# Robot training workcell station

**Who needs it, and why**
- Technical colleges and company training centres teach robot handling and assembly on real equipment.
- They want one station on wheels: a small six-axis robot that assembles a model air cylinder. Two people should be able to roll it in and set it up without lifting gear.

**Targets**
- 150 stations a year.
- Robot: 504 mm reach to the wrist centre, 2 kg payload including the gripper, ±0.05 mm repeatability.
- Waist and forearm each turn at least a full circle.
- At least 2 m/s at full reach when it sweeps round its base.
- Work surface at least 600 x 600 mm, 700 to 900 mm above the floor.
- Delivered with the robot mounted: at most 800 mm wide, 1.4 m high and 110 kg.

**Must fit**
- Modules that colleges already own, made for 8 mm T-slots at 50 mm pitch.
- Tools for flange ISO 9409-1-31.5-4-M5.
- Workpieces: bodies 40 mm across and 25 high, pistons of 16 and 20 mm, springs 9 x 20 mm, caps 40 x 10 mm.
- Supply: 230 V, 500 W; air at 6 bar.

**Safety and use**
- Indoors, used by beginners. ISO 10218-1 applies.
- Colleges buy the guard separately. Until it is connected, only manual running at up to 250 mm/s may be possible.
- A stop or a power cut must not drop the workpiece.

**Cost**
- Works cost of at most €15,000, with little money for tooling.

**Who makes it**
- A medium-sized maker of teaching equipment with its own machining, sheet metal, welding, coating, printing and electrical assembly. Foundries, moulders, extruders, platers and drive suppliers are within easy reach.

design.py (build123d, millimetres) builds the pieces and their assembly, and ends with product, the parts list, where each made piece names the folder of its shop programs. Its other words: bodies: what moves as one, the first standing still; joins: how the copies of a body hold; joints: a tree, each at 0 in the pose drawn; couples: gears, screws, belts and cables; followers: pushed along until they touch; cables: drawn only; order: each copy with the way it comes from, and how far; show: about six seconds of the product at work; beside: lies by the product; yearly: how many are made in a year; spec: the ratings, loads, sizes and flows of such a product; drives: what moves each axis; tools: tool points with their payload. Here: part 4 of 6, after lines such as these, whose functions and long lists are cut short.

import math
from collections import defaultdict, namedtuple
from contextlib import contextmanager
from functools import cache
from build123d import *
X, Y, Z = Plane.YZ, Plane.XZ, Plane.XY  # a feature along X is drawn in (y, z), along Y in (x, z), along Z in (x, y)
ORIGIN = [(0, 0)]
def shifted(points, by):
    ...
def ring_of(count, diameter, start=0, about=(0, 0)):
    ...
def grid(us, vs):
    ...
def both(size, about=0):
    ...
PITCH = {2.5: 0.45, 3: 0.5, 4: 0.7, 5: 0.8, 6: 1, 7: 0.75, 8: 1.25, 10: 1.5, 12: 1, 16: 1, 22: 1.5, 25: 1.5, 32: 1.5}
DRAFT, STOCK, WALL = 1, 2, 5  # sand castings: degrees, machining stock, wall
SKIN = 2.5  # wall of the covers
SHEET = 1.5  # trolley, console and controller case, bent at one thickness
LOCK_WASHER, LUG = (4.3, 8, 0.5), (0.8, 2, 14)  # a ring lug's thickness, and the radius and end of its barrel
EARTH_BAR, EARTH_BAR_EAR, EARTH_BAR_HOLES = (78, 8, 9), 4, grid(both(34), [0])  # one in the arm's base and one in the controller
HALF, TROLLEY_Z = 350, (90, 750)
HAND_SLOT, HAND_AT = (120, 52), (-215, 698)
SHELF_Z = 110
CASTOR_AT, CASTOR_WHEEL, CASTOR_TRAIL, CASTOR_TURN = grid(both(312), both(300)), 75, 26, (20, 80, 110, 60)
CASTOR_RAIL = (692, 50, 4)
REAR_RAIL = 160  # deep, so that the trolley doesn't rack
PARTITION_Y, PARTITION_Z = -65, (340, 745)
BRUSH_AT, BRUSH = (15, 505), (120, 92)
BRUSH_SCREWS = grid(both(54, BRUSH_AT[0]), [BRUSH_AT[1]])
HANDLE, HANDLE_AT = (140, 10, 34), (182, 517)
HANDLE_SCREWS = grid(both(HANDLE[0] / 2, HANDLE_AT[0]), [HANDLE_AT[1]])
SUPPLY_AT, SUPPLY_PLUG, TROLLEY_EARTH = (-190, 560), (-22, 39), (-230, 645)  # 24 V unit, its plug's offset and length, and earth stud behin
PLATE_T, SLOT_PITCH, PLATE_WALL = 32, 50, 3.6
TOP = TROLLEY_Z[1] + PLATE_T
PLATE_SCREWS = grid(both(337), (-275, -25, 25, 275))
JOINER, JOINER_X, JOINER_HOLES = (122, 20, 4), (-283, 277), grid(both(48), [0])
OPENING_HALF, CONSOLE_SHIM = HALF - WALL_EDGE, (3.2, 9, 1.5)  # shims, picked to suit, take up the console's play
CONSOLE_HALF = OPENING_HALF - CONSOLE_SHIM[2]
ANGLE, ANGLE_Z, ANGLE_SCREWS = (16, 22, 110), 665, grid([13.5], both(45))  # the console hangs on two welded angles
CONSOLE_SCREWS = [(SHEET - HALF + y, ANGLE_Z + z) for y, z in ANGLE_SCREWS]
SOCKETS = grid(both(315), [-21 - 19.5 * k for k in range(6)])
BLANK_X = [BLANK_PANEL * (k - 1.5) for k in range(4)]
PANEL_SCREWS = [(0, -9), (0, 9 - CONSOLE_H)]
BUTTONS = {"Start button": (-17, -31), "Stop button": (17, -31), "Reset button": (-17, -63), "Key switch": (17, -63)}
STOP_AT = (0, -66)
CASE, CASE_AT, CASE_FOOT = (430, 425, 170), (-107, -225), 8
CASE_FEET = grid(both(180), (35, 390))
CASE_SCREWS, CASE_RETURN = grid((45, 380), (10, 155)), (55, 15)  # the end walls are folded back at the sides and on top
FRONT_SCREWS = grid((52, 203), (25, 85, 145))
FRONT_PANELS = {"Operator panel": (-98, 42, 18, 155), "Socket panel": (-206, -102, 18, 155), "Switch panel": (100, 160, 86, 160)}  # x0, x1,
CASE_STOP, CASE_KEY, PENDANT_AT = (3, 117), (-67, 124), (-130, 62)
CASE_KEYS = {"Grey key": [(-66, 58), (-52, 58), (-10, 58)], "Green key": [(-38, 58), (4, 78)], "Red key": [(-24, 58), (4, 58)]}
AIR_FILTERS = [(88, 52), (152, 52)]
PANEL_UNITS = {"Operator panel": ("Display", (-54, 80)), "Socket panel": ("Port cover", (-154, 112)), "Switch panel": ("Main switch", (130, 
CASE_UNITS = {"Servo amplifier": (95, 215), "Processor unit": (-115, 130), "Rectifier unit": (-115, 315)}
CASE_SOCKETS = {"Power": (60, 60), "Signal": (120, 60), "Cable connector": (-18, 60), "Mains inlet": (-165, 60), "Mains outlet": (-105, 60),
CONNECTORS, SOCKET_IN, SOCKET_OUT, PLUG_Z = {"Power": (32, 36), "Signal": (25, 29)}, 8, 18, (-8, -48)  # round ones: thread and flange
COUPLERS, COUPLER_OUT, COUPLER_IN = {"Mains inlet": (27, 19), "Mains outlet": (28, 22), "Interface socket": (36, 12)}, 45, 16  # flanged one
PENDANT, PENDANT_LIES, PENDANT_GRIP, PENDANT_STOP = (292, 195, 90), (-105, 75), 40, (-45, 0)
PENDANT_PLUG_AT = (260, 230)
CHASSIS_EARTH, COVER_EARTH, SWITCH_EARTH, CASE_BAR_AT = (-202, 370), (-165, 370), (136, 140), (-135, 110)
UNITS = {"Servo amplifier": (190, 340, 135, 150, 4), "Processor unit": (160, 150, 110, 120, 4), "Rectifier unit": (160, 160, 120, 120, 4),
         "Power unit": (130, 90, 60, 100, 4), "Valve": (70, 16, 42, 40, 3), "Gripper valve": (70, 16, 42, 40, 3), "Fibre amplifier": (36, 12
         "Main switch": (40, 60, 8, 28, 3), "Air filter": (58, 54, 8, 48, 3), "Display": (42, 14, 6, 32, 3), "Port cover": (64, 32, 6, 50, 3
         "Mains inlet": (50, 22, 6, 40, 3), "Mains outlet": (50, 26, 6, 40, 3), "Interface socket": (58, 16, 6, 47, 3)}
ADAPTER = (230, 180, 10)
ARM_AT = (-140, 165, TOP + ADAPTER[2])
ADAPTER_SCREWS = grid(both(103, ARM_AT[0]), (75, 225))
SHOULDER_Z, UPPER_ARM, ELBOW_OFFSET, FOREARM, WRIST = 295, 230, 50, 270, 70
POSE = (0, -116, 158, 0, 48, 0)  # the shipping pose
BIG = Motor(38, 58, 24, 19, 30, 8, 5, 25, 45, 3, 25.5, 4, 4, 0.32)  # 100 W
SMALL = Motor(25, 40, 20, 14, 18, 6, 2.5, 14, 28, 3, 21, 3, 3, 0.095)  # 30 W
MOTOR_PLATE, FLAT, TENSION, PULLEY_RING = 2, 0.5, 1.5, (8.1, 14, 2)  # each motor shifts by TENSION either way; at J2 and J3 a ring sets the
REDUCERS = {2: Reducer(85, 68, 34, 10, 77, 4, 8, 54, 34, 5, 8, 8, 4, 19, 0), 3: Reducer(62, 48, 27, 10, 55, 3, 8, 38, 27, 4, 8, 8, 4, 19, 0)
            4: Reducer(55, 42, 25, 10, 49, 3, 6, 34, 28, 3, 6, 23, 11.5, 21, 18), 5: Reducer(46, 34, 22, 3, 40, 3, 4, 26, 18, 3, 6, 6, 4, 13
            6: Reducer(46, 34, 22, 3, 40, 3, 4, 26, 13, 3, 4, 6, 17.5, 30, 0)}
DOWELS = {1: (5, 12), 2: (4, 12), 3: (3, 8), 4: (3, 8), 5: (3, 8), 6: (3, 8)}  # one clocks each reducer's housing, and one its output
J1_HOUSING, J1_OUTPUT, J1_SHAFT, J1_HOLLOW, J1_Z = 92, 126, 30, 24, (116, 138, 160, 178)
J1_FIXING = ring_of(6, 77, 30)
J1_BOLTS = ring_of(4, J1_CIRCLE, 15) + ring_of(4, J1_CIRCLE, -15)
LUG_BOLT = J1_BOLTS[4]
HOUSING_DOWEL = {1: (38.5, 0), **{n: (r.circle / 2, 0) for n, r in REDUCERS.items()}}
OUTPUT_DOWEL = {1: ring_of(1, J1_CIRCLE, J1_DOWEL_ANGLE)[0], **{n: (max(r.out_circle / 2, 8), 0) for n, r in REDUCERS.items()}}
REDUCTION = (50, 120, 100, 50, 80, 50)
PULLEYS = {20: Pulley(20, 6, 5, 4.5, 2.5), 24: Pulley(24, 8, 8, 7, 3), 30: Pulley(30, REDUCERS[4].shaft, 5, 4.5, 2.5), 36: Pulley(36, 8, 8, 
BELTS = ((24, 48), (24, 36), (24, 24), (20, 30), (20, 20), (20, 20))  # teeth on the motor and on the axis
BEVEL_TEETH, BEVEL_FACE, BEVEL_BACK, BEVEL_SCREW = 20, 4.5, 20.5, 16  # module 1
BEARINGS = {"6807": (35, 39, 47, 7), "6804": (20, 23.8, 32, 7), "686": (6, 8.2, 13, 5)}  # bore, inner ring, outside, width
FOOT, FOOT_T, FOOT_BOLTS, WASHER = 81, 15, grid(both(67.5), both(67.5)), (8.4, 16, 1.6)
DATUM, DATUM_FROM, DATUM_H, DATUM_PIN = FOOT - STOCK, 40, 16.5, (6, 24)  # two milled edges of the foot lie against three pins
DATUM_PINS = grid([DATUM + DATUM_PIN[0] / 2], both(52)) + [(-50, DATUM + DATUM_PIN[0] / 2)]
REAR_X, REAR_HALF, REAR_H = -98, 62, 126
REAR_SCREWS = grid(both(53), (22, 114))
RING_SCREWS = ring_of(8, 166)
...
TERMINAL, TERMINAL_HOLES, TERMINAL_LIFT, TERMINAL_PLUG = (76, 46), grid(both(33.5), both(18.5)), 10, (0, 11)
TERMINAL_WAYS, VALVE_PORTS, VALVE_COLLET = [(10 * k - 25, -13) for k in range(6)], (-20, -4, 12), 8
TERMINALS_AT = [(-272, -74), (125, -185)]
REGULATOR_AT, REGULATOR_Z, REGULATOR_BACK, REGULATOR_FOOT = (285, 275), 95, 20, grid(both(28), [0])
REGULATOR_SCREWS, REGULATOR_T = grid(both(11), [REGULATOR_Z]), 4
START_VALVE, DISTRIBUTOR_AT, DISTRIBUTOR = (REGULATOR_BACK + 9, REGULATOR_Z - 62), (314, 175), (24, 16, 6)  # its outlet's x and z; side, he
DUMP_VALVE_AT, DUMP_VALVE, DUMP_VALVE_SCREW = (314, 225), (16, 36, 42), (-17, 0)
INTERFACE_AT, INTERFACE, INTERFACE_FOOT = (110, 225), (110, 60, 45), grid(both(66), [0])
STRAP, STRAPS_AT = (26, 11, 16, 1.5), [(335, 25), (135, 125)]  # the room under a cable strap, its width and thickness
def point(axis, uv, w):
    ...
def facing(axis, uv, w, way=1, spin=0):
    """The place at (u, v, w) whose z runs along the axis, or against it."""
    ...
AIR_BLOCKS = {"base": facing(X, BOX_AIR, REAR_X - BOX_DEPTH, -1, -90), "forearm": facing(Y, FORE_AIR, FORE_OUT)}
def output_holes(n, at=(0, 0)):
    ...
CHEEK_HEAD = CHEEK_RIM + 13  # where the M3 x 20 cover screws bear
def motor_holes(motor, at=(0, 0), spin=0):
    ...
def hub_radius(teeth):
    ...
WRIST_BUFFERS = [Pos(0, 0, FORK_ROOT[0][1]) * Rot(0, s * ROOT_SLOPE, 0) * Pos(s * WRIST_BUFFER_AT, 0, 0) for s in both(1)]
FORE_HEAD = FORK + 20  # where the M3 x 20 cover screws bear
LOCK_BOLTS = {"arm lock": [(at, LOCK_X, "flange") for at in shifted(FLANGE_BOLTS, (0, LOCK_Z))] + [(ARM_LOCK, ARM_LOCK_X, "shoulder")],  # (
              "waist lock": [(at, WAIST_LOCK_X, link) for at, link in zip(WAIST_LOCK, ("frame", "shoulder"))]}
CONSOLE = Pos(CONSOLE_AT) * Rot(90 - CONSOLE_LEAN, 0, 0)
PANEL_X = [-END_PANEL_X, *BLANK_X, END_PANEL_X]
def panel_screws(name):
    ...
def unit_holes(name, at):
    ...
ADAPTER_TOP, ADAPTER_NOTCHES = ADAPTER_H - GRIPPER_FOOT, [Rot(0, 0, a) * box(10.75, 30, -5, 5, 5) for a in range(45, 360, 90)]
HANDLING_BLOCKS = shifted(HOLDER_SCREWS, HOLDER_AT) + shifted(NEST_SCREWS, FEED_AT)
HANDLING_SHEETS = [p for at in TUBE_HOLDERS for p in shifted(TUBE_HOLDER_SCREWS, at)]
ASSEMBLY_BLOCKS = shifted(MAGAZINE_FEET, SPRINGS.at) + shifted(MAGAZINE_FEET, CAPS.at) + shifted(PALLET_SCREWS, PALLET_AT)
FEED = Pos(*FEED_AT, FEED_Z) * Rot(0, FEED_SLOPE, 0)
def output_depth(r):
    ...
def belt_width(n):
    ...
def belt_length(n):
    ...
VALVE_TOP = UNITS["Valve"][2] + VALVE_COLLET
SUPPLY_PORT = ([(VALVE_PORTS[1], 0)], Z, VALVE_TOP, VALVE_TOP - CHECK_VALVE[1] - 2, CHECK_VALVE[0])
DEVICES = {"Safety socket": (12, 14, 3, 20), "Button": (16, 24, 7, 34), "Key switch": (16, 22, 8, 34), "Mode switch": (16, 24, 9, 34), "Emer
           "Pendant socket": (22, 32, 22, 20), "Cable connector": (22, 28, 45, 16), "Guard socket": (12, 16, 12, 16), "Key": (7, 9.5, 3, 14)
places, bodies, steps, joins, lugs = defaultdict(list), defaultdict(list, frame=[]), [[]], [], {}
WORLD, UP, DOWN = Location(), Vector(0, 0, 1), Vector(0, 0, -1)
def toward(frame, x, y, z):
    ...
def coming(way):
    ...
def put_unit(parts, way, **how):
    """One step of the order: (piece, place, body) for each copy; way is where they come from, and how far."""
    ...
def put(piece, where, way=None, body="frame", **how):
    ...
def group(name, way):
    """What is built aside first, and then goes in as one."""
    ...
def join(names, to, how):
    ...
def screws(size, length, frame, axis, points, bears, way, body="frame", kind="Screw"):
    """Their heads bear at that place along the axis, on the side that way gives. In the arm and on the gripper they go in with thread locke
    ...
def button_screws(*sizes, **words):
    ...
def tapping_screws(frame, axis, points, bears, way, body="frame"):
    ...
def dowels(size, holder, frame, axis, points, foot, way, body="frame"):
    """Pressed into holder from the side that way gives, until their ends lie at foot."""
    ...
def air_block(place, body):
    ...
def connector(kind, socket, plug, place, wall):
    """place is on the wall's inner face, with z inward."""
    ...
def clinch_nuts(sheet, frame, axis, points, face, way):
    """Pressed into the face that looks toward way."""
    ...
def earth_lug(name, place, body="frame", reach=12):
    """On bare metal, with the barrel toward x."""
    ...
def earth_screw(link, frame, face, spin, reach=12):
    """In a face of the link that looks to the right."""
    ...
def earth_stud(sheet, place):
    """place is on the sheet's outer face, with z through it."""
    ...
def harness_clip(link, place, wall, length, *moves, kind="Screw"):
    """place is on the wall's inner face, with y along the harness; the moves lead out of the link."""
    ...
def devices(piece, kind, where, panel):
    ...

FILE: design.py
def units(name, frame, axis, at, face, way, panel, body="frame", spin=0, reach=0):
    """Bought boxes, each held by two screws from behind the panel that it stands on."""
    where, size = [frame * facing(axis, p, face, way, spin) for p in at], UNITS[name][4]
    names = put(name, where, toward(where[0], 0, 0, 30), body)
    length = 6 if panel < 3 and size == 3 else 8 if panel < 4 else 10
    put(f"Button screw M{size}x{length}", [p * facing(Z, hole, -panel, -1) for p in where for hole in unit_holes(name, (0, 0))], toward(where[0], 0, 0, -length - 2 - reach), body)
    return names


def travel(distance):
    """The last step comes from further out."""
    steps[-1][-1]["travel"] = distance


def pulley_on(teeth, place, body):
    """place is on the shaft at the hub's outer face, with x toward the shaft's flat."""
    p = PULLEYS[teeth]
    name = put(f"Pulley {teeth}", place, toward(place, 0, 0, 30 if "motor" in body or teeth == 30 else -30), body)
    length = 8 if p.screw == 3 else 5
    screws(p.screw, length, place, X, [(0, p.hub / 2)], p.bore / 2 - FLAT + length, 1, body, "Set screw")
    travel(hub_radius(teeth))
    return name


def bearing(number, place, way, inner, outer):
    return put_unit([(f"Bearing {number} inner", place, inner), (f"Bearing {number} outer", place, outer)], way)


# ------------------------------------------------------------------ trolley
shelf = put("Shelf", WORLD)
for n, y in enumerate(both(CASTOR_AT[-1][1])):
    with group(f"castor rail {n + 1}", DOWN * 30):
        rail = put("Castor rail", Pos(0, y, 0))
        join(put("Weld nut", [Pos(x, y, TROLLEY_Z[0] + CASTOR_RAIL[2]) for x in both(CASTOR_AT[-1][0])], UP * 30), rail, "weld")
    join(rail, shelf, "weld")  # stitch welds
left_wall, partition, right_wall = put("Left wall", WORLD, (-40, 0, 0)), put("Partition", WORLD, (40, 0, 0)), put("Right wall", WORLD, (40, 0, 0))
walls = [left_wall, right_wall]
rails = [put("Front rail", WORLD, UP * 30), put("Rear rail", WORLD, UP * (REAR_RAIL + 10))]
for wall in walls:
    join([shelf, partition, *rails], wall, "weld")  # spot welds on the flanges, and short seams from the shelf's lips to the walls' edges
for s, wall in zip(both(1), walls):
    with group(f"angle of {wall}", (-s * 40, 0, 0)):
        place = Pos(s * OPENING_HALF, SHEET - HALF, ANGLE_Z) * Rot(0, 90 - 90 * s, 0)
        angle = put("Console angle", place)
        clinch_nuts(angle, place, X, ANGLE_SCREWS, SHEET, 1)
    join(angle, wall, "weld")
for s, wall in zip(both(1), walls):
    join(put("Hand slot trim", facing(X, HAND_AT, s * HALF, s), (s * 12, 0, 0)), wall, "snap")
CASTORS = [Pos(x, y, 0) * Rot(0, 0, a) for (x, y), a in zip(CASTOR_AT, CASTOR_TURN)]
for n, place in enumerate(CASTORS, 1):
    put_unit([("Castor stem", place, "frame"), ("Castor fork", place, f"fork {n}"), ("Castor wheel", place, f"wheel {n}")], DOWN * 15)
put("Cable brush", facing(Y, BRUSH_AT, PARTITION_Y, -1), (0, -20, 0))
button_screws(3, 5, WORLD, Y, BRUSH_SCREWS, PARTITION_Y + SHEET, 1)
put("Bow handle", facing(Y, HANDLE_AT, PARTITION_Y, -1), (0, -20, 0))
button_screws(4, 8, WORLD, Y, HANDLE_SCREWS, PARTITION_Y + SHEET, 1)
units("Power unit", WORLD, Y, [SUPPLY_AT], PARTITION_Y + SHEET, 1, SHEET)
earth_stud(partition, facing(Y, TROLLEY_EARTH, PARTITION_Y, 1, 90))

with group("console", (0, -60, 0)):
    clinch_nuts(put("Console", CONSOLE), CONSOLE, Z, [(x, y) for x in PANEL_X for _, y in PANEL_SCREWS], -SHEET, -1)
    put("Button panel", CONSOLE * Pos(PANEL_X[0], 0), toward(CONSOLE, 0, 0, 10))
    put("Blank panel", [CONSOLE * Pos(x, 0) for x in BLANK_X], toward(CONSOLE, 0, 0, 10))
    put("Stop panel", CONSOLE * Pos(PANEL_X[-1], 0), toward(CONSOLE, 0, 0, 10))
    button_screws(3, 5, CONSOLE, Z, [(x, y) for x in PANEL_X for _, y in PANEL_SCREWS], SHEET, 1)
    devices("Black socket", "Safety socket", [CONSOLE * Pos(p) for k, p in enumerate(SOCKETS) if k % 6 != 4], SHEET)
    devices("Blue socket", "Safety socket", [CONSOLE * Pos(p) for p in SOCKETS[4::6]], SHEET)
    for name, (x, y) in BUTTONS.items():
        devices(name, name if name in DEVICES else "Button", [CONSOLE * Pos(PANEL_X[0] + x, y, SHEET)], SHEET)
    stop = CONSOLE * Pos(PANEL_X[-1], STOP_AT[1], SHEET)
    put("Square legend plate", stop, toward(CONSOLE, 0, 0, 10))
    devices("Emergency stop", "Emergency stop", [stop * Pos(0, 0, 1)], SHEET + 1)
for s in both(1):
    put("Console shim", [facing(X, p, s * CONSOLE_HALF, s) for p in CONSOLE_SCREWS], (0, 30, 0))
    button_screws(3, 8, WORLD, X, CONSOLE_SCREWS, s * (CONSOLE_HALF - SHEET), -s)

# ------------------------------------------------------------------ slotted plate
PLATE_MIDDLE = TOP - PLATE_T / 2
for y in both(HALF / 2):
    profile = put("Plate profile", Pos(0, y, PLATE_MIDDLE), UP * 40)
JOINER_SCREWS = [(x + u, PLATE_MIDDLE) for x in JOINER_X for u, _ in JOINER_HOLES]
CLAMPED = ADAPTER_SCREWS + HANDLING_POSTS + ASSEMBLY_POSTS + shifted(MAST_FOOT_SCREWS, OUT_MAST) + shifted(REGULATOR_FOOT, REGULATOR_AT) + shifted(INTERFACE_FOOT, INTERFACE_AT) + shifted([DUMP_VALVE_SCREW], DUMP_VALVE_AT)
put("Slot nut", [facing(Z, p, TOP) for p in CLAMPED] + [facing(Z, p, TROLLEY_Z[1], -1) for p in PLATE_SCREWS] + [facing(Y, p, -HALF, -1) for p in JOINER_SCREWS], (2 * HALF + 10, 0, 0))
for x, y in PLATE_SCREWS:
    put("Button screw M6x10", facing(Z, (x, y), TROLLEY_Z[1] - SHEET, -1), path=[[0, 0, -12], [-math.copysign(30, x), 0, 0], [0, 0, -240], [0, math.copysign(450, y - PARTITION_Y), 0]])
for s in both(1):
    for n, y in enumerate(both(HALF / 2), 1):
        join(put("Edge cap", facing(X, (y, PLATE_MIDDLE), s * HALF, s), (s * 12, 0, 0)), f"Plate profile-{n}", "press")
put("Joining bar", [facing(Y, (x, PLATE_MIDDLE), -HALF, -1) for x in JOINER_X], (0, -10, 0))
button_screws(6, 14, WORLD, Y, JOINER_SCREWS, -HALF - JOINER[2], -1)
adapter_plate = put("Adapter plate", Pos(ARM_AT), UP * 20)
screws(6, 20, WORLD, Z, ADAPTER_SCREWS, ARM_AT[2], 1)

# ------------------------------------------------------------------ arm
LINKS = ["frame", "shoulder", "upper arm", "elbow", "forearm", "wrist", "flange"]
F0 = Pos(ARM_AT) * Rot(0, 0, -90)
F1 = F0 * Rot(0, 0, POSE[0])
F2 = F1 * Pos(0, 0, SHOULDER_Z) * Rot(0, POSE[1], 0)
F3 = F2 * Pos(0, 0, UPPER_ARM) * Rot(0, POSE[2], 0)
F4 = F3 * Pos(-ELBOW_OFFSET, 0, 0) * Rot(0, 0, POSE[3])
F5 = F4 * Pos(0, 0, FOREARM) * Rot(0, POSE[4], 0)
F6 = F5 * Pos(0, 0, WRIST) * Rot(0, 0, POSE[5])
FRAMES = [F0, F1, F2, F3, F4, F5, F6]
LEFT = toward(F0, 0, 1, 0)  # J2, J3 and J5 all lie along it in this pose
CARRIER = {1: "frame", 2: "upper arm", 3: "upper arm", 4: "elbow", 5: "forearm", 6: "forearm"}  # the link that each motor stands on
MOTORS = {1: F0 * facing(Z, J1_MOTOR, J1_MOTOR_Z, 1, 90), 2: F2 * facing(Y, J2_MOTOR, CHEEK_PAD), 3: F2 * facing(Y, J3_MOTOR, CHEEK_PAD), 4: F3 * facing(Z, J4_MOTOR, J4_MOTOR_Z, 1, 90),
          5: F4 * facing(Y, FORE_MOTORS[5], -FORE_SIDE, -1), 6: F4 * facing(Y, FORE_MOTORS[6], FORE_SIDE)}
PLUGS = {n: MOTORS[n] * Rot(0, 0, spin) for n, spin in zip(MOTORS, (90, 180, 0, 0, 0, 0))}
OUTPUTS = {2: F2 * facing(Y, ARM_AXES[2], OUT_Y[2]), 3: F2 * facing(Y, ARM_AXES[3], OUT_Y[3]), 4: F3 * facing(Z, J4_AXIS, J4_OUT, -1), 5: F4 * facing(Y, (0, FOREARM), J5_OUT, -1), 6: F5 * facing(Z, (0, 0), J6_OUT, -1)}
TURNED = {2: F1 * facing(Y, (0, SHOULDER_Z), OUT_Y[2]), 3: F3 * facing(Y, (0, 0), OUT_Y[3]), 4: F4 * facing(Z, (0, 0), J4_OUT, -1), 5: F5 * facing(Y, (0, 0), J5_OUT, -1), 6: F6 * facing(Z, (0, 0), J6_OUT - WRIST, -1)}
BEVEL = F5 * facing(Y, (0, 0), 0, 1, 180 / BEVEL_TEETH)
drive_train = defaultdict(dict)


def motor_of(n):
    return BIG if n < 4 else SMALL


def fit_motor(n, plate=None):
    """Motor, plate and pulley are put together first."""
    m, place, link, size = motor_of(n), MOTORS[n], CARRIER[n], "Large" if n < 4 else "Small"
    hub = m.step + PULLEY_RING[2] * (n in ARM_AXES)
    stator, rotor, *_ = put_unit([(f"{size} motor stator", place, link), (f"{size} motor rotor", place, f"J{n} motor"), (f"{size} motor brake", PLUGS[n], link), (f"{size} motor encoder", place, link)], None)
    put(*plate or (f"{size} motor plate", place), toward(place, 0, 0, 30), link)
    screws(m.screw, 8, place, Z, motor_holes(m), MOTOR_PLATE, 1, link)
    if n in ARM_AXES:
        put("Pulley ring", place * Pos(0, 0, m.step), toward(place, 0, 0, 30), f"J{n} motor")
    drive_train[n].update(motor=[stator, rotor], driver=pulley_on(BELTS[n - 1][0], place * Pos(0, 0, hub), f"J{n} motor"))


def fit_reducer(n, housing, output):
    r, place, half = REDUCERS[n], OUTPUTS[n], DOWELS[n][1] / 2
    case, flexspline, wave = put_unit([(f"J{n} reducer housing", place, housing), (f"J{n} reducer output", TURNED[n], output), (f"J{n} reducer input", place, f"J{n} input")], None)
    face, way = (r.length, 1) if n in (4, 6) else (r.length - r.flange, -1)  # J4 and J6 stand on their backs, the others hang by their flanges
    dowels(DOWELS[n], case, place, Z, [HOUSING_DOWEL[n]], face - way * half, way, housing)
    drive_train[n].update(gears=[wave, flexspline])
    if n < 6:
        hub = r.length + (r.step if n == 4 else r.reach)
        drive_train[n]["driven"] = pulley_on(BELTS[n - 1][1], place * facing(Z, (0, 0), hub, 1 if n == 4 else -1), f"J{n} input")


def fit_belt(n, place):
    """An endless belt slips over its pulleys while the motor is slack; "wound" stands for that."""
    drive_train[n]["belt"] = put(f"J{n} belt", place, None, CARRIER[n], in_place="wound")


def pinned_link(n, piece, link):
    """The dowel that clocks a reducer's output is pressed into the bare link, over an anvil, and slides into the output: no press force passes the reducer's bearing."""
    name = put(piece, FRAMES[LINKS.index(link)], None, link)
    dowels(DOWELS[n], name, TURNED[n], Z, [OUTPUT_DOWEL[n]], -DOWELS[n][1] / 2, 1, link)
    return name


def pitch_joint(n, link):
    """J2 and J3 are built alike: reducer from the left, its output screws, bearing and journal from the right."""
    r, at = REDUCERS[n], ARM_AXES[n]
    with group(f"J{n} reducer", LEFT * 40):
        fit_reducer(n, "upper arm", link)
    screws(r.screw, 16, F2, Y, ring_of(r.count, r.circle, 180 / r.count, at), CHEEK_PAD + r.flange, 1, "upper arm")
    screws(r.out_screw, 16, TURNED[n], Z, output_holes(n), -OUT_WALL, -1, link)
    travel(90)
    if n == 2:
        earth_screw(link, F1, OUT_Y[n] - OUT_WALL, -90, 90)
    join(bearing("6807", F2 * facing(Y, at, -HUB_Y), -LEFT * 30, "upper arm", link)[1], f"{link.capitalize()}-1", "press")
    put("Journal", F2 * facing(Y, at, -CHEEK_PAD, -1), -LEFT * 30, "upper arm")
    screws(3, 10, F2, Y, ring_of(4, JOURNAL_CIRCLE, 45, at), -CHEEK_PAD - JOURNAL_T, -1, "upper arm")


dowels(DATUM_PIN, adapter_plate, F0, Z, DATUM_PINS, -ADAPTER[2], 1)

with group("arm", UP * 200):
    put("Base", F0)
    with group("waist drive", UP * 140):
        base_ring = put("Base ring", F0)
        join(put("Waist buffer", [F0 * Rot(0, 0, 180 + a) for a in both(WAIST_POCKET[2] - WAIST_BUFFER[2])], UP * 40), base_ring, "glue")  # by its far end
        STOPS = {"waist stop": [put("Waist stop slider", F0 * Rot(0, 0, 180), UP * 40, "waist stop")]}  # the loose piece, and what takes it along
        with group("J1 reducer", UP * 70):
            case, flexspline, wave = put_unit([("J1 reducer housing", F0, "frame"), ("J1 reducer output", F1, "shoulder"), ("J1 reducer input", F0, "J1 input")], None)
            dowels(DOWELS[1], case, F0, Z, [HOUSING_DOWEL[1]], J1_Z[1] + DOWELS[1][1] / 2, -1)
            dowels(DOWELS[1], flexspline, F1, Z, [OUTPUT_DOWEL[1]], J1_Z[3] - DOWELS[1][1] / 2, 1, "shoulder")
            STOPS["waist stop"].append(put("Stop dog", F1 * facing(Z, DOG_AT, J1_Z[2] - DOG_OUT), DOWN * 30, "shoulder"))
            join(STOPS["waist stop"][1], flexspline, "press")
            drive_train[1].update(gears=[wave, flexspline], driven=pulley_on(48, F0 * facing(Z, (0, 0), J1_Z[0] + PULLEYS[48].face + PULLEYS[48].hub, -1), "J1 input"))
            steps[-1][-2].update(coming(DOWN * 30))
        screws(5, 16, F0, Z, J1_FIXING, RING_FLOOR, -1)
        earth_lug("arm", F0 * facing(Z, ARM_EARTH, RING_FLOOR, -1, 155))
        screws(4, 10, F0, Z, [ARM_EARTH], RING_FLOOR - LOCK_WASHER[2] - LUG[0], -1)
        put("Harness clamp", F0 * facing(Z, BASE_CLAMP_SCREW, RING_FLOOR, -1, 90), DOWN * 30)
        screws(3, 6, F0, Z, [BASE_CLAMP_SCREW], RING_FLOOR - 1.5, -1)
        put("Motor spacer", [F0 * facing(Z, p, J1_MOTOR_Z + MOTOR_PLATE) for p in J1_POSTS], DOWN * 30)
        with group("J1 motor", DOWN * 40):
            fit_motor(1)
        screws(4, 35, F0, Z, J1_POSTS, J1_MOTOR_Z, -1)
        fit_belt(1, F0 * Pos(0, 0, J1_Z[0] + PULLEYS[48].face / 2))
    screws(5, 12, F0, Z, RING_SCREWS, RING_SEAT, 1)
    BASE_BAR = F0 * facing(X, BASE_BAR_AT, REAR_X, -1, -90)
    put("Earth bar", BASE_BAR, toward(F0, -20, 0, 0))
    screws(4, 10, BASE_BAR, Z, EARTH_BAR_HOLES, EARTH_BAR_EAR, 1)
    with group("connector box", toward(F0, -30, 0, 0)):
        back, connector_box = REAR_X - BOX_DEPTH, put("Connector box", F0)
        join(put("Insert", [F0 * facing(X, p, back, -1) for p in BATTERY_POSTS], toward(F0, -10, 0, 0)), connector_box, "press")
        board = F0 * facing(X, (0, BATTERY_Z), back + BATTERY_DEPTH + 1.6, -1, 180)
        put("Battery board", board, toward(F0, 40, 0, 0))
        tapping_screws(board, Z, BATTERY_HOLES, 0, -1)
        connector("Power", "Power inlet", "Power coupler", F0 * facing(X, BOX_SOCKETS["Power"], back + 3), 3)
        connector("Signal", "Signal socket", "Signal plug", F0 * facing(X, BOX_SOCKETS["Signal"], back + 3), 3)
        air_block(F0 * AIR_BLOCKS["base"], "frame")
        with group("gripper valve", LEFT * 20):
            put("Valve plate", F0)
            units("Gripper valve", F0, Y, [GRIP_VALVE_AT], REAR_HALF + 2, 1, 2, spin=90)
            put("Check valve", places["Gripper valve"][0] * Pos(VALVE_PORTS[1], 0, VALVE_TOP), LEFT * 10)
        tapping_screws(F0, Y, VALVE_PLATE_SCREWS, REAR_HALF + 2, 1)
    screws(4, 12, F0, X, REAR_SCREWS, REAR_X - 6, -1)
    travel(BOX_DEPTH + 10)
    put("Battery cover", F0, toward(F0, -10, 0, 0))
    button_screws(3, 6, F0, X, BATTERY_POSTS, back - SKIN, -1)

    with group("shoulder", UP * 20):
        pinned_link(2, "Shoulder", "shoulder")
    x, z = CLIPS["shoulder"].at
    harness_clip("shoulder", F1 * facing(Y, (x, z), COLUMN_HALF - WALL, -1), WALL, 10, (-x, -16, 0), (0, 0, SHOULDER_Z - z), (0, -70, 0), kind="Button screw")
    screws(5, 20, F1, Z, [p for p in J1_BOLTS if p != LUG_BOLT], TABLE_Z[1], 1, "shoulder")
    screws(5, 30, F1, Z, [LUG_BOLT], WAIST_LUG, 1, "shoulder")
    put("Bumper", F1 * facing(Y, BUMPER_AT, COLUMN_HALF), LEFT * 20, "shoulder")
    button_screws(4, 10, F1, Y, [BUMPER_AT], COLUMN_HALF + BUMPER[2], 1, body="shoulder")
    put("Shoulder buffer", F1 * facing(X, REAR_BUFFER_AT, REAR_BUFFER_X, -1), toward(F1, -30, 0, 0), "shoulder")
    with group("upper arm", toward(F2, 150, 0, 0)):
        put("Upper arm", F2, None, "upper arm")
        put("Elbow buffer", [F2 * facing(Y, p, CHEEK_IN, -1) for p in ELBOW_BUFFERS], toward(F2, 0, 0, 100), "upper arm")
        screws(ELBOW_BUFFER[2], 12, F2, Y, ELBOW_BUFFERS, CHEEK_FLOOR, 1, "upper arm")
    pitch_joint(2, "shoulder")
    with group("elbow", toward(F3, -120, 0, 0)):
        pinned_link(3, "Elbow", "elbow")
    pitch_joint(3, "elbow")
    harness_clip("elbow", F3 * facing(Z, CLIPS["elbow"].at, ELBOW_FLOOR, 1, -105), ELBOW_FLOOR - ELBOW_BACK, 16, (-27, -6, 0), (0, 0, -75))
    put("Harness clamp", F2 * facing(Y, CLAMP_SCREW, -CHEEK_FLOOR, -1), -LEFT * 30, "upper arm")
    screws(3, 6, F2, Y, [CLAMP_SCREW], -CHEEK_FLOOR - 1.5, -1, "upper arm")
    earth_screw("upper arm", F2, -CHEEK_FLOOR, -90, 20)
    earth_screw("elbow", F3, ELBOW_SEAM, 180)
    for n in (2, 3):
        with group(f"J{n} motor", LEFT * 120):
            fit_motor(n)
        screws(BIG.ear_screw, 8, MOTORS[n], Z, grid(both(BIG.ears), [0]), MOTOR_PLATE, 1, "upper arm")
        fit_belt(n, F2 * Pos(0, CHEEK_PAD + BIG.step + PULLEY_RING[2] + PULLEYS[24].hub + PULLEYS[24].face / 2, 0))

    with group("J4 reducer", toward(F3, 0, 0, 60)):
        fit_reducer(4, "elbow", "forearm")
    screws(3, 16, OUTPUTS[4], Z, ring_of(6, REDUCERS[4].circle, 30), REDUCERS[4].length - REDUCERS[4].flange, -1, "elbow")
    with group("J4 motor", -LEFT * 30):
        fit_motor(4, ("Roll motor bracket", F3))
    screws(3, 8, F3, Y, J4_BRACKET_SCREWS, ELBOW_SEAM - MOTOR_PLATE, -1, "elbow")
    fit_belt(4, F3 * Pos(0, 0, J4_MOTOR_Z + SMALL.step + PULLEYS[20].hub + PULLEYS[20].face / 2))
    STOPS["roll stop"] = [put("Roll stop ring", F3 * Pos(J4_AXIS), toward(F3, 0, 0, 20), "roll stop")]

    with group("forearm", toward(F4, 0, 0, 20)):
        STOPS["roll stop"].append(pinned_link(4, "Forearm", "forearm"))
        for place in WRIST_BUFFERS:
            put("Wrist buffer", F4 * place, toward(F4 * place, 0, 0, 60), "forearm")
        earth_screw("forearm", F4, -FORE_SIDE, -90)
        join(put("Cable bush", F4 * Pos(0, 0, J4_OUT), toward(F4, 0, 0, -15), "forearm"), "Forearm-1", "press")
        put("Colour sensor", F4, toward(F4, -30, 0, 0), "forearm")
        screws(3, 20, F4, X, SENSOR_SCREWS, FORE_POCKET_X - SENSOR[2], -1, "forearm")
    screws(3, 12, TURNED[4], Z, output_holes(4), J4_OUT - FORE_WALL, -1, "forearm")
    harness_clip("forearm", F4 * facing(Y, CLIPS["forearm"].at, -FORK), FORE_SIDE - FORK, 10, (0, 75, 0))
    join(put("Root plug", F4 * Pos(0, 0, FORK_ROOT[0][1] - 10), toward(F4, 0, 0, 30), "forearm"), "Forearm-1", "press")
    with group("wrist", toward(F4, 0, 0, 90)):
        pinned_link(5, "Wrist housing", "wrist")
    with group("J5 reducer", -LEFT * 30):
        fit_reducer(5, "forearm", "wrist")
    screws(3, 8, OUTPUTS[5], Z, ring_of(4, REDUCERS[5].circle, 45), REDUCERS[5].length, 1, "forearm")
    screws(3, 8, TURNED[5], Z, output_holes(5), -J5_WALL, -1, "wrist")
    travel(60)
    with group("bevel shaft", LEFT * 40):
        put("Bevel carrier", F5 * facing(Y, (0, 0), 0), None, "wrist")
        bearing("686", F5 * facing(Y, (0, 0), BEVEL_BACK), -LEFT * 10, "bevel shaft", "wrist")
        bearing("686", F5 * facing(Y, (0, 0), CARRIER_END, -1), LEFT * 10, "bevel shaft", "wrist")
        put("Bevel shaft", BEVEL, LEFT * 35, "bevel shaft")
        mitres = [put("Mitre gear", BEVEL, -LEFT * 20, "bevel shaft")]
        screws(3, 5, BEVEL, X, [(0, BEVEL_SCREW)], 8 - FLAT, 1, "bevel shaft", "Set screw")
    screws(3, 8, F5, Y, ring_of(4, CARRIER_CIRCLE, 45), BEVEL_BACK + 3, 1, "wrist")
    bearing("6804", F5 * facing(Y, (0, 0), WRIST_BEARING_Y), LEFT * 30, "wrist", "forearm")
    put("Bearing cap", F4 * facing(Y, (0, FOREARM), 0), LEFT * 30, "forearm")
    screws(3, 8, F4, Y, ring_of(4, CAP_CIRCLE, 45, (0, FOREARM)), FORE_SIDE + CAP_T, 1, "forearm")
    drive_train[6]["driven"] = pulley_on(20, BEVEL * facing(Z, (0, 0), FORE_BELT_Y + PULLEYS[20].hub, -1), "bevel shaft")
    with group("J6 reducer", toward(F5, 0, 0, 60)):
        fit_reducer(6, "wrist", "flange")
        mitres.append(put("Mitre gear", F5, toward(F5, 0, 0, -20), "J6 input"))
        screws(3, 5, F5, X, [(0, BEVEL_SCREW)], 8 - FLAT, 1, "J6 input", "Set screw")
    screws(3, 8, F5, Z, ring_of(4, REDUCERS[6].circle, 45), J6_SEAT + REDUCERS[6].flange, 1, "wrist")
    put("End ring", F5 * Pos(0, 0, SNOUT_Z[1]), toward(F5, 0, 0, 10), "wrist")
    button_screws(3, 6, F5, Z, END_RING_SCREWS, SNOUT_Z[1] + 1.5, 1, body="wrist")
    with group("flange", toward(F6, 0, 0, 10)):
        pinned_link(6, "Tool flange", "flange")
    button_screws(3, 8, F6, Z, output_holes(6), FLANGE_HEADS, 1, body="flange")
    put("Wrist lid", F5, toward(F5, -10, 0, 0), "wrist")
    screws(2.5, 6, F5, X, LID_SCREWS, -WRIST_HALF - LID[2], -1, "wrist")
    button_screws(3, 5, F5, X, [GREASE_SCREW], -WRIST_HALF, -1, body="wrist")
    for n, s in ((5, -1), (6, 1)):
        with group(f"J{n} motor", LEFT * s * 90):
            fit_motor(n)
        screws(SMALL.ear_screw, 6, MOTORS[n], Z, grid(both(SMALL.ears), [0]), MOTOR_PLATE, 1, "forearm")
        fit_belt(n, F4 * Pos(0, s * (FORE_BELT_Y - PULLEYS[20].face / 2), 0))

    for s, side in ((1, "left"), (-1, "right")):
        if side == "left":
            with group("forearm cover", LEFT * 25):
                put("Forearm cover left", F4, None, "forearm")
                air_block(F4 * AIR_BLOCKS["forearm"], "forearm")
        else:
            put("Forearm cover right", F4, -LEFT * 25, "forearm")
        screws(3, 20, F4, Y, FORE_SCREWS, s * FORE_HEAD, s, "forearm")
        put(f"Arm cover {side}", F2, LEFT * s * 25, "upper arm")
        screws(3, 20, F2, Y, CHEEK_SCREWS, s * CHEEK_HEAD, s, "upper arm")
    put("Elbow side cover", F3, -LEFT * 50, "elbow")
    button_screws(3, 8, F3, X, ELBOW_EARS, ELBOW_TOP, -1, body="elbow")
    put("Elbow back cover", F3, toward(F3, 0, 0, -20), "elbow")
    screws(3, 16, F3, Z, ELBOW_CAP_SCREWS, ELBOW_BACK - 9, -1, "elbow")
for p in FOOT_BOLTS:
    put("Washer M8", F0 * facing(Z, p, FOOT_T), UP * 10)
    screws(8, 25, F0, Z, [p], FOOT_T + WASHER[2], 1)
for lock, bolts in LOCK_BOLTS.items():
    put(f"{lock.split()[0].capitalize()} shipping plate", F0, toward(F0, 30, 0, 0), lock)
    for k, (at, x, _) in enumerate(bolts, 1):
        screws(*LOCK_BOLT, F0, X, [at], x + LOCK_T, 1, f"{lock} bolt {k}")

# ------------------------------------------------------------------ modules
MODULE = Pos(0, 0, DECK)


def fit_slide(name, mast_at, mast_z, height, pivot, slope):
    """The slide is clamped in the mast's front slot, so its height and slope can be set."""
    face = mast_at[1] - MAST / 2
    mast_copy = put(f"{name} mast", Pos(*mast_at, mast_z), UP * 20)
    put("Slot nut", facing(Y, (mast_at[0], pivot), face, -1, 90), UP * (mast_z + height - pivot + 15))
    place = Pos(mast_at[0], face - SLIDE[0] / 2, pivot) * Rot(0, slope, 0)
    put(f"{name} slide", place, (0, -20, 0) if name == "Output" else UP * 80)
    button_screws(6, 12, WORLD, Y, [(mast_at[0], pivot)], face - SLIDE_WALL, -1)
    travel(SLIDE[0] + 15)
    join(put("Mast cap", Pos(*mast_at, mast_z + height), UP * 15), mast_copy, "press")
    return place


def fit_electrics(terminal, boxes):
    for name, at in boxes.items():
        units(name, MODULE, Z, at, 0, 1, MODULE_T)
    board = MODULE * Pos(*terminal, TERMINAL_LIFT)
    put("Standoff", [MODULE * Pos(p) for p in shifted(TERMINAL_HOLES, terminal)], UP * 10)
    with group(f"terminal {len(places['Terminal board']) + 1}", UP * 20):
        board_copy = put("Terminal board", board)
        join(put("Sub-D plug", board * Pos(*TERMINAL_PLUG, 1.6), UP * 10), board_copy, "solder")
    button_screws(3, 6, board, Z, TERMINAL_HOLES, 1.6, 1)


def clamp_module(posts):
    screws(6, 28, MODULE, Z, posts, 0, 1, kind="Thumb screw")


put("Post", [Pos(*p, TOP) for p in HANDLING_POSTS + ASSEMBLY_POSTS], UP * 20)
with group("handling module", UP * 200):
    put("Handling plate", MODULE)
    holder = put("Assembly holder", MODULE * Pos(HOLDER_AT), UP * 20)
    join(put("Holder pin", [MODULE * Pos(HOLDER_AT) * Pos(*at, face - 10) for at, face in HOLDER_PINS], UP * 25), holder, "press")
    put("Pick-up nest", FEED, UP * 20)
    screws(5, 12, MODULE, Z, HANDLING_BLOCKS, -MODULE_T, -1)
    NEST_HEAD, HOLDER_HEAD = FEED * facing(X, NEST_FIBRE, NEST[1]), MODULE * Pos(HOLDER_AT) * facing(X, HOLDER_FIBRE, HOLDER[0] / 2)
    for place in (NEST_HEAD, HOLDER_HEAD):
        put("Fibre head", place, toward(place, 0, 0, FIBRE_HEAD[1] + 2))
    put("Tube plug", [MODULE * Pos(at) for at in TUBE_HOLDERS], UP * 20)
    screws(5, 20, MODULE, Z, TUBE_HOLDERS, TUBE_PLUG[2], 1)
    put("Tube holder", [MODULE * Pos(at) for at in TUBE_HOLDERS], UP * 20)
    screws(4, 8, MODULE, Z, HANDLING_SHEETS, BRACKET_T, 1)
    fit_electrics(TERMINALS_AT[0], HANDLING_UNITS)
    fit_slide("Feed", FEED_MAST, DECK, FEED_MAST_H, FEED_Z, FEED_SLOPE)
    screws(8, 20, MODULE, Z, [FEED_MAST], -MODULE_T, -1)
clamp_module(HANDLING_POSTS)

RAMS = {}
with group("assembly module", UP * 200):
    put("Assembly plate", MODULE)
    for name, m in (("Spring", SPRINGS), ("Cap", CAPS)):
        base, moving = MODULE * Pos(m.at), f"{name.lower()} pusher"
        ram = base * Pos(m.end, 0, m.height - CHANNEL_DEPTH / 2)
        with group(f"{name.lower()} magazine", UP * 60):
            put(f"{name} base", base)
            with group(f"{name.lower()} ram", (120, 0, 0)):
                RAMS[moving] = (ram, put_unit([("Cylinder barrel", ram, "frame"), ("Cylinder rod", ram, moving)], None))
                put(f"{name} pusher", ram * Pos(-m.end, 0, 0), (-ROD_THREAD[1] - 4, 0, 0), moving)
            screws(4, 12, ram, X, CYLINDER_SCREWS, 5, 1)
            put(f"{name} head", base * Pos(0, 0, m.height), UP * 20)
            screws(4, 20, base, Z, m.screws, m.height + HEAD_SEAT, 1)
            travel(90)
    put("Piston pallet", MODULE * Pos(PALLET_AT), UP * 20)
    screws(5, 12, MODULE, Z, ASSEMBLY_BLOCKS, -MODULE_T, -1)
    put("Shield", MODULE * Pos(SHIELD_AT), UP * 20)
    screws(4, 8, MODULE, Z, shifted(SHIELD_SCREWS, SHIELD_AT), BRACKET_T, 1)
    fit_electrics(TERMINALS_AT[1], ASSEMBLY_UNITS)
clamp_module(ASSEMBLY_POSTS)

with group("output slide", UP * 100):
    put("Mast foot", Pos(*OUT_MAST, TOP))
    chute = fit_slide("Output", OUT_MAST, TOP + MAST_FOOT[1], OUT_MAST_H, OUT_Z, OUT_SLOPE)
    screws(8, 20, WORLD, Z, [OUT_MAST], TOP + 8.5, -1)
    put("Slide end", chute, toward(chute, 15, 0, 0))
    tapping_screws(chute, Y, [SLIDE_END_SCREW], -SLIDE[0] / 2, -1)
screws(6, 22, WORLD, Z, shifted(MAST_FOOT_SCREWS, OUT_MAST), TOP + MAST_FOOT[1], 1, kind="Thumb screw")

REGULATOR = Pos(*REGULATOR_AT, TOP)
put("Regulator bracket", REGULATOR, UP * 20)
put("Interface box", Pos(*INTERFACE_AT, TOP), UP * 20)
screws(6, 14, WORLD, Z, shifted(REGULATOR_FOOT, REGULATOR_AT), TOP + REGULATOR_T, 1)
put("Dump valve", Pos(*DUMP_VALVE_AT, TOP), UP * 20)
screws(6, 12, WORLD, Z, shifted(INTERFACE_FOOT, INTERFACE_AT) + shifted([DUMP_VALVE_SCREW], DUMP_VALVE_AT), TOP + 3, 1)
service_unit = put_unit([(f"Regulator {which}", REGULATOR, "frame") for which in ("body", "knob", "gauge", "valve", "handle")], UP * 120)
join(service_unit[1], service_unit[0], "press")
join(service_unit[4], service_unit[3], "press")
screws(4, 10, REGULATOR, Y, REGULATOR_SCREWS, REGULATOR_BACK + REGULATOR_T, 1)
join(put("Air distributor", Pos(*DISTRIBUTOR_AT, TOP), UP * 20), profile, "rests")  # its tubes keep it there
join(put("Cable strap", [Pos(*at, TOP) for at in STRAPS_AT], UP * 20), profile, "clamp")

# ------------------------------------------------------------------ on the shelf
CABINET = Pos(*CASE_AT, SHELF_Z + CASE_FOOT)
with group("controller", (0, -600, 0)):
    chassis = put("Case chassis", CABINET)
    clinch_nuts(chassis, CABINET, Y, [p for name in FRONT_PANELS for p in panel_screws(name)] + FRONT_SCREWS, SHEET, 1)
    for s in both(1):
        clinch_nuts(chassis, CABINET, X, CASE_SCREWS, s * (CASE[0] / 2 - 2 * SHEET), -s)
    feet = put("Case foot", [CABINET * Pos(p) for p in CASE_FEET], DOWN * 10)
    join(feet, chassis, "glue")
    units("Air filter", CABINET, Y, AIR_FILTERS, 0, -1, SHEET, reach=CASE_RETURN[0])
    button_screws(3, 5, CABINET, Y, FRONT_SCREWS, 0, -1)
    for name, (unit, at) in PANEL_UNITS.items():
        with group(name.lower(), (0, -20, 0)):
            panel = put(name, CABINET)
            if unit == "Main switch":
                earth_stud(panel, CABINET * facing(Y, SWITCH_EARTH, -SHEET, 1, 180))
            units(unit, CABINET, Y, [at], -SHEET, -1, SHEET)
        button_screws(3, 5, CABINET, Y, panel_screws(name), -SHEET, -1)
    front = lambda at, proud=0: CABINET * facing(Y, at, -SHEET - proud, -1)
    put("Round legend plate", front(CASE_STOP), (0, -10, 0))
    devices("Emergency stop", "Emergency stop", [front(CASE_STOP, 1)], SHEET + 1)
    devices("Mode switch", "Mode switch", [front(CASE_KEY)], SHEET)
    devices("Pendant socket", "Pendant socket", [front(PENDANT_AT)], SHEET)
    for name, at in CASE_KEYS.items():
        devices(name, "Key", [front(p) for p in at], SHEET)
    for name in ("Cable connector", "Guard socket"):
        devices(name, name, [CABINET * facing(Y, CASE_SOCKETS[name], CASE[1])], SHEET)
    connector("Power", "Power outlet", "Power plug", CABINET * facing(Y, CASE_SOCKETS["Power"], CASE[1] - SHEET, -1), SHEET)
    connector("Signal", "Signal socket", "Signal plug", CABINET * facing(Y, CASE_SOCKETS["Signal"], CASE[1] - SHEET, -1), SHEET)
    for name in COUPLERS:
        units(name, CABINET, Y, [CASE_SOCKETS[name]], CASE[1], 1, SHEET, reach=CASE_RETURN[0])
    earth_stud(chassis, CABINET * facing(Z, CHASSIS_EARTH, 0, 1, 90))
    CASE_BAR = CABINET * facing(Y, CASE_BAR_AT, CASE[1] - SHEET, -1)
    join(put("Earth stud", [CASE_BAR * Pos(*p, -SHEET) for p in EARTH_BAR_HOLES], (0, 12, 0)), chassis, "press")
    put("Earth bar", CASE_BAR, (0, -20, 0))
    put("Earth nut", [CASE_BAR * Pos(*p, EARTH_BAR_EAR) for p in EARTH_BAR_HOLES], (0, -12, 0))
    for name, at in CASE_UNITS.items():
        units(name, CABINET, Z, [at], SHEET, 1, SHEET)
    with group("case cover", UP * 180):
        cover = put("Case cover", CABINET)
        earth_stud(cover, CABINET * facing(Z, COVER_EARTH, CASE[2], -1, 90))
    for s in both(1):
        button_screws(3, 5, CABINET, X, CASE_SCREWS, s * CASE[0] / 2, s)
join(feet, shelf, "rests")

PENDANT_PLACE, PENDANT_PLUG = Pos(*PENDANT_LIES, SHELF_Z + CASE_FOOT + CASE[2]), Pos(*PENDANT_PLUG_AT, SHELF_Z)
pendant = put_unit([("Teach pendant", PENDANT_PLACE, "frame"), ("Pendant stop", PENDANT_PLACE, "frame")], (0, 400, 0))
join(pendant[1], pendant[0], "press")
join(pendant[0], cover, "rests")
join(put("Pendant plug", PENDANT_PLUG, (0, 160, 0)), shelf, "rests")

HAND = Pos(*GRIPPER_AT, SHELF_Z + SKIRT)  # it goes on the flange in place of the shipping plate, by four of that plate's five bolts
with group("gripper", (0, -450, 0)):
    adapter = put("Gripper adapter", HAND)
    dowels(TOOL_DOWEL, adapter, HAND, Z, [FLANGE_DOWEL], TOOL_DOWEL[1] - SKIRT + 0.5, -1)
    with group("fingers", UP * 20):
        foot = put("Gripper foot", HAND)
        dowels(GRIPPER_PIN, foot, HAND, Z, GRIPPER_PINS, ADAPTER_H - (GRIPPER_FOOT + GRIPPER_PIN[1]) / 2, 1)
        FINGERS = put_unit([("Gripper body", HAND, "frame"), ("Gripper slide", HAND, "right jaw"), ("Gripper slide", HAND * Rot(0, 0, 180), "left jaw")], UP * 20)
        screws(4, 12, HAND, Z, GRIPPER_SCREWS, ADAPTER_TOP + FOOT_HEADS, -1)
        for s, side in ((1, "right jaw"), (-1, "left jaw")):
            jaw = HAND * Pos(0, 0, JAW_Z) * Rot(0, 90 - 90 * s, 0)
            put("Jaw", jaw, (s * 20, 0, 0), side)
            screws(4, 16, jaw, X, JAW_SCREWS, JAW_BACK, 1, side)
        FIBRE = HAND * facing(X, (JAW_SEAT, JAW_Z), JAW_OUT)
        put("Fibre head", FIBRE, (10, 0, 0), "right jaw")
    screws(4, 12, HAND, Z, FOOT_SCREWS, ADAPTER_H - FOOT_HEADS, 1)
    travel(90)
join(adapter, shelf, "rests")
for name, at in (("Cap tower", [TOWER_AT]), ("Storage tube", TUBES_AT), ("Spring tube", TUBES_AT[:1])):  # the slim tube stands in a wide one, so that it can't fall
    join(put(name, [Pos(*p, SHELF_Z) for p in at], UP * (TUBE[2] + 10)), shelf, "rests")
MAINS_PLUG = Pos(CASE_AT[0] + CASE_SOCKETS["Mains inlet"][0], HALF + 120, 0)
put("Mains plug", MAINS_PLUG, UP * 20)


# ================================================================== the product
def made(name, material, finish):
    return {name: {"folder": name.lower().replace(" ", "_").replace("-", "_"), "material": material, "finish": finish}}


def bought(name, sold_as, finish=None, grams=None, material=None, threads=None):
    words = {"bought": sold_as, "finish": finish, "grams": grams, "material": material, "threads": threads}
    return {name: {k: v for k, v in words.items() if v}}


def thread(points, axis, start, end, size, male=False):
    return [{"male": male, "d": size, "pitch": PITCH[size], "from": list(point(axis, p, start)), "to": list(point(axis, p, end))} for p in points]


WHITE, GREY, NAVY, ORANGE, BLUE, RED = "#e9ebea paint", "#e2e6ea paint", "#1b2330 paint", "#f0a21c paint", "#1488e0 plastic", "#d9202c plastic"
STANDARD = {"Screw": "ISO4762", "Button screw": "ISO7380", "Set screw": "ISO4026"}
FASTENERS = {name: (name.rpartition(" M")[0], *map(float, name.rpartition(" M")[2].split("x"))) for name in places if " M" in name and "crew" in name}
pieces = {}
for material, finish, names in [
        ("aluminium A356", WHITE, "Base, Shoulder, Upper arm, Elbow, Forearm"),
        ("aluminium 6061-T6", WHITE, "Base ring, Wrist housing"),
        ("PA12", WHITE, "Connector box, Battery cover, Arm cover left, Arm cover right, Elbow side cover, Elbow back cover, Forearm cover left, Forearm cover right, Cap tower"),
        ("PA12", "black paint", "Slide end"), ("PA12", "white plastic", "Roll stop ring"), ("TPE", "black plastic", "Edge cap"), ("TPE", "#e9ebea plastic", "Hand slot trim"),
        ("aluminium 6061-T6", "aluminium", "Journal, Bevel carrier, Bearing cap, Pulley 20, Pulley 24, Pulley 30, Pulley 36, Pulley 48, Adapter plate, Gripper adapter, Gripper foot, Jaw, Handling plate, Assembly plate, Post, "
                                           "Assembly holder, Pick-up nest, Mast foot, Spring base, Cap base, Spring head, Piston pallet"),
        ("aluminium 6063-T6", "aluminium", "Plate profile, Feed slide, Output slide, Feed mast, Output mast"),
        ("acetal (POM)", "black plastic", "Cap head, Spring pusher, Cap pusher, Tube plug"),
        ("steel C45", "blackened steel", "Bevel shaft, Tool flange, Waist stop slider"),
        ("steel DC01", "zinc steel", "Large motor plate, Small motor plate, Roll motor bracket"), ("mild steel S235", "zinc steel", "Regulator bracket"),
        ("stainless steel 304", "stainless steel", "Wrist lid, End ring, Tube holder, Shield"),
        ("steel DC01", GREY, "Left wall, Right wall, Shelf, Partition, Front rail, Rear rail, Console angle, Console, Button panel, Blank panel, Stop panel"), ("mild steel S235", GREY, "Castor rail"),
        ("steel DC01", NAVY, "Case chassis, Case cover, Operator panel, Socket panel, Switch panel"),
        ("steel DC01", "black paint", "Valve plate"), ("mild steel S235", "black paint", "Joining bar"),
        ("steel DC01", ORANGE, "Arm shipping plate, Waist shipping plate"),
        ("acrylic", "#6f9fd8 clear", "Storage tube"), ("acrylic", "clear", "Spring tube"), ("rubber NBR", "black rubber", "Bumper, Waist buffer"), ("FR4", "green", "Battery board, Terminal board")]:
    for name in names.split(", "):
        pieces |= made(name, material, finish)
for name, (kind, size, length) in FASTENERS.items():
    pieces |= (bought(name, f"{STANDARD[kind]} M{size:g}x{length:g}") if kind in STANDARD else
               bought(name, f"knurled thumb screw M{size:g}x{length:g}", "black plastic", 10, "steel", thread(ORIGIN, Z, 0, -length, size, True)))
for size, m, watts, grams in (("Large", BIG, 100, (330, 90, 150, 50)), ("Small", SMALL, 30, (130, 30, 70, 30))):
    sold_as = f"AC servo motor {watts} W {m.torque} N m 6000 rpm, flange {m.side}, with 24 V spring brake and absolute encoder"
    pieces |= bought(f"{size} motor stator", sold_as, "black paint", grams[0], threads=thread(motor_holes(m), Z, 0, -8, m.screw))
    pieces |= bought(f"{size} motor rotor", sold_as, "steel", grams[1]) | bought(f"{size} motor brake", sold_as, "dark grey paint", grams[2]) | bought(f"{size} motor encoder", sold_as, "red plastic", grams[3])
for n, size, grams in zip(range(1, 7), (25, 25, 17, 14, 11, 11), (2400, 1020, 430, 300, 155, 155)):
    sold_as = f"strain wave reducer unit size {size}, {REDUCTION[n - 1]}:1, with crossed roller bearing, " + ("hollow shaft with nylon cable sleeve, non-contact input seals" if n in (1, 4) else "sealed")
    taps = thread(J1_BOLTS, Z, J1_Z[3], J1_Z[3] - 13, 5) if n == 1 else thread(output_holes(n), Z, 0, output_depth(REDUCERS[n]) - 2, REDUCERS[n].out_screw)
    shares = (0.25, 0.65, 0.1) if n == 1 else (0.51, 0.25, 0.24)
    pieces |= bought(f"J{n} reducer housing", sold_as, "blackened steel", round(grams * shares[0]), threads=thread(J1_FIXING, Z, J1_Z[1], J1_Z[1] + 10, 5) if n == 1 else None)
    pieces |= bought(f"J{n} reducer output", sold_as, "blackened steel", round(grams * shares[1]), threads=taps) | bought(f"J{n} reducer input", sold_as, "steel", round(grams * shares[2]))
    pieces |= bought(f"J{n} belt", f"timing belt HTD {belt_length(n)}-3M-{belt_width(n)}", "black rubber", 4, "rubber")
for number in BEARINGS:
    for ring, grams in (("inner", 11), ("outer", 18)):
        pieces |= bought(f"Bearing {number} {ring}", "ball bearing 6807-2RS 35 x 47 x 7", "steel", grams, "steel") if number == "6807" else bought(f"Bearing {number} {ring}", f"BEARING {number}")
for name, sold_as, finish, grams in [
        ("Servo amplifier", "six-axis servo amplifier 230 V 1 kW with brake outputs, safe torque off and fan", "dark grey paint", 4200), ("Processor unit", "robot processor and two-channel safety unit 24 V with stop, enabling and guard inputs, 32 inputs, 32 outputs", "zinc steel", 1500),
        ("Rectifier unit", "power supply 230 V to 320 V 3 A and 24 V 5 A, with mains filter, fuse and contactors", "zinc steel", 3200), ("Power unit", "enclosed power supply 230 V to 24 V 4.5 A with fuse, IEC 60320 C14 inlet and its C13 connector", "aluminium", 650),
        ("Valve", "5/2 solenoid valve 24 V 1 W, 4 mm ports", "light grey plastic", 70), ("Fibre amplifier", "fibre-optic diffuse sensor 24 V", "dark grey plastic", 20), ("Spring sensor", "diffuse light sensor 24 V", RED, 25),
        ("Gripper valve", "5/2 bistable solenoid valve, two coils 24 V 1 W, 4 mm ports, with manual override", "light grey plastic", 80),
        ("Main switch", "main switch and circuit breaker 230 V 10 A", "white plastic", 60), ("Air filter", "filter grille 58 x 54", "grey plastic", 15), ("Display", "five-digit LED display 24 V", "black plastic", 12),
        ("Port cover", "USB service port with flap", "#33415a plastic", 15), ("Mains inlet", "IEC 60320 C14 inlet 250 V 10 A, with its C13 connector", "black plastic", 45),
        ("Mains outlet", "IEC 60320 sheet F outlet 250 V 10 A, with its sheet E plug", "black plastic", 45), ("Interface socket", "24-pin ribbon socket and plug, 30 V", "grey plastic", 40)]:
    height, size = UNITS[name][2], UNITS[name][4]
    pieces |= bought(name, sold_as, finish, grams, threads=thread(unit_holes(name, (0, 0)), Z, 0, min(2.5 * size, height - 1), size))
pieces["Gripper valve"]["threads"] += thread(*SUPPLY_PORT)
for name, kind, sold_as, finish, grams in [
        ("Black socket", "Safety socket", "4 mm safety socket, black", "black plastic", 5), ("Blue socket", "Safety socket", "4 mm safety socket, blue", "#1450a8 plastic", 5),
        ("Start button", "Button", "lit push button 24 V, green", "#128a7a plastic", 15), ("Stop button", "Button", "push button 24 V, red", RED, 15), ("Reset button", "Button", "lit push button 24 V, white", "#c4d2de plastic", 15),
        ("Key switch", "Key switch", "key switch 24 V with key and tag", "steel", 35), ("Mode switch", "Mode switch", "mode selector key switch 24 V", "black plastic", 25),
        ("Emergency stop", "Emergency stop", "emergency stop button 24 V, two break contacts", RED, 60), ("Pendant socket", "Pendant socket", "round pendant socket with blanking plug", "steel", 50),
        ("Grey key", "Key", "small push button 24 V, grey", "grey plastic", 3), ("Green key", "Key", "small lit push button 24 V, green", "#38d0c8 plastic", 3), ("Red key", "Key", "small lit push button 24 V, red", "#f08090 plastic", 3),
        ("Cable connector", "Cable connector", "keyed round socket and plug M22, 26 poles 30 V", "dark grey plastic", 70),
        ("Guard socket", "Guard socket", "M12 panel socket, 8 poles 30 V, for a two-channel door switch or light curtain", "steel", 20)]:
    pieces |= bought(name, sold_as, finish, grams, threads=thread(ORIGIN, Z, 0, -10, DEVICES[kind][0], True))
for kind, rating, sockets, plugs, grams in [("Power", "18 poles and earth, 500 V 8 A", {"Power outlet": "female", "Power inlet": "male"}, {"Power plug": "male", "Power coupler": "female"}, 60),
                                            ("Signal", "55 poles 50 V 2 A, screened", {"Signal socket": "female"}, {"Signal plug": "male"}, 35)]:
    size = CONNECTORS[kind][0]
    for name, gender in sockets.items():
        pieces |= bought(name, f"keyed round panel socket M{size}, {gender}, {rating}", "zinc steel", grams, threads=thread(ORIGIN, Z, 0, -SOCKET_OUT, size, True))
    for name, gender in plugs.items():
        pieces |= bought(name, f"keyed round cable plug M{size}, {gender}, {rating}", "dark grey plastic", grams, threads=thread(ORIGIN, Z, PLUG_Z[0], -SOCKET_OUT, size))
for name, (diameter, height, size, length), grams in (("Shoulder buffer", REAR_BUFFER, 11), ("Elbow buffer", ELBOW_BUFFER, 7), ("Wrist buffer", WRIST_BUFFER, 2)):
    stud = name != "Elbow buffer"
    pieces |= bought(name, f"polyurethane stop buffer {diameter} x {height}, 90 Shore A, M{size} {'stud' if stud else 'tapped'}", "black rubber", grams, threads=thread(ORIGIN, Z, 0, -length if stud else length, size, stud))
for name in (name for name in places if name.startswith("Dowel ")):
    pieces |= bought(name, name.replace("Dowel", "ISO2338"))
for size in (7, 12, 16, 22, 25, 32):
    pieces |= bought(f"Ring nut M{size}", f"panel nut M{size}x{PITCH[size]}", "steel", size // 5, "brass", thread(ORIGIN, Z, 0, 3, size))
GAUGE_PORT, VALVE_PORT = [([(0, REGULATOR_Z)], axis, s * REGULATOR_BACK, s * (REGULATOR_BACK - 8), 10) for axis, s in ((Y, -1), (X, 1))]
for which, finish, grams, taps in [
        ("body", "light grey paint", 190, thread(REGULATOR_SCREWS, Y, REGULATOR_BACK, REGULATOR_BACK - 8, 4) + thread(*GAUGE_PORT) + thread(*VALVE_PORT)), ("knob", BLUE, 15, None),
        ("gauge", "white plastic", 60, thread(*GAUGE_PORT, True)), ("valve", "black plastic", 30, thread(*VALVE_PORT, True)), ("handle", BLUE, 5, None)]:
    pieces |= bought(f"Regulator {which}", "filter regulator 0 to 10 bar with gauge and start-up valve", finish, grams, threads=taps)
for link, clip in CLIPS.items():
    pieces |= bought(f"{link.capitalize()} clip", f"stand-off harness clip {clip.bore} mm, {clip.height} high, tapped M3", "black plastic", 3, "PA6", thread(ORIGIN, Z, 0, 8, 3))
CASTOR, RAM = "twin-wheel swivel castor 75 mm with brake, stem M10, 100 kg", "compact air cylinder, bore 16, stroke 60, with reed switches and flow controls"
GRIP = "parallel gripper with air cylinder and closing spring that keeps the grip without air, bore 16, 5 mm a jaw, 6 bar, swivel fittings, T-slot guides for 8 N m"
PENDANT_UNIT = "teach pendant 24 V with jog keys, three-position enabling switch and emergency stop"
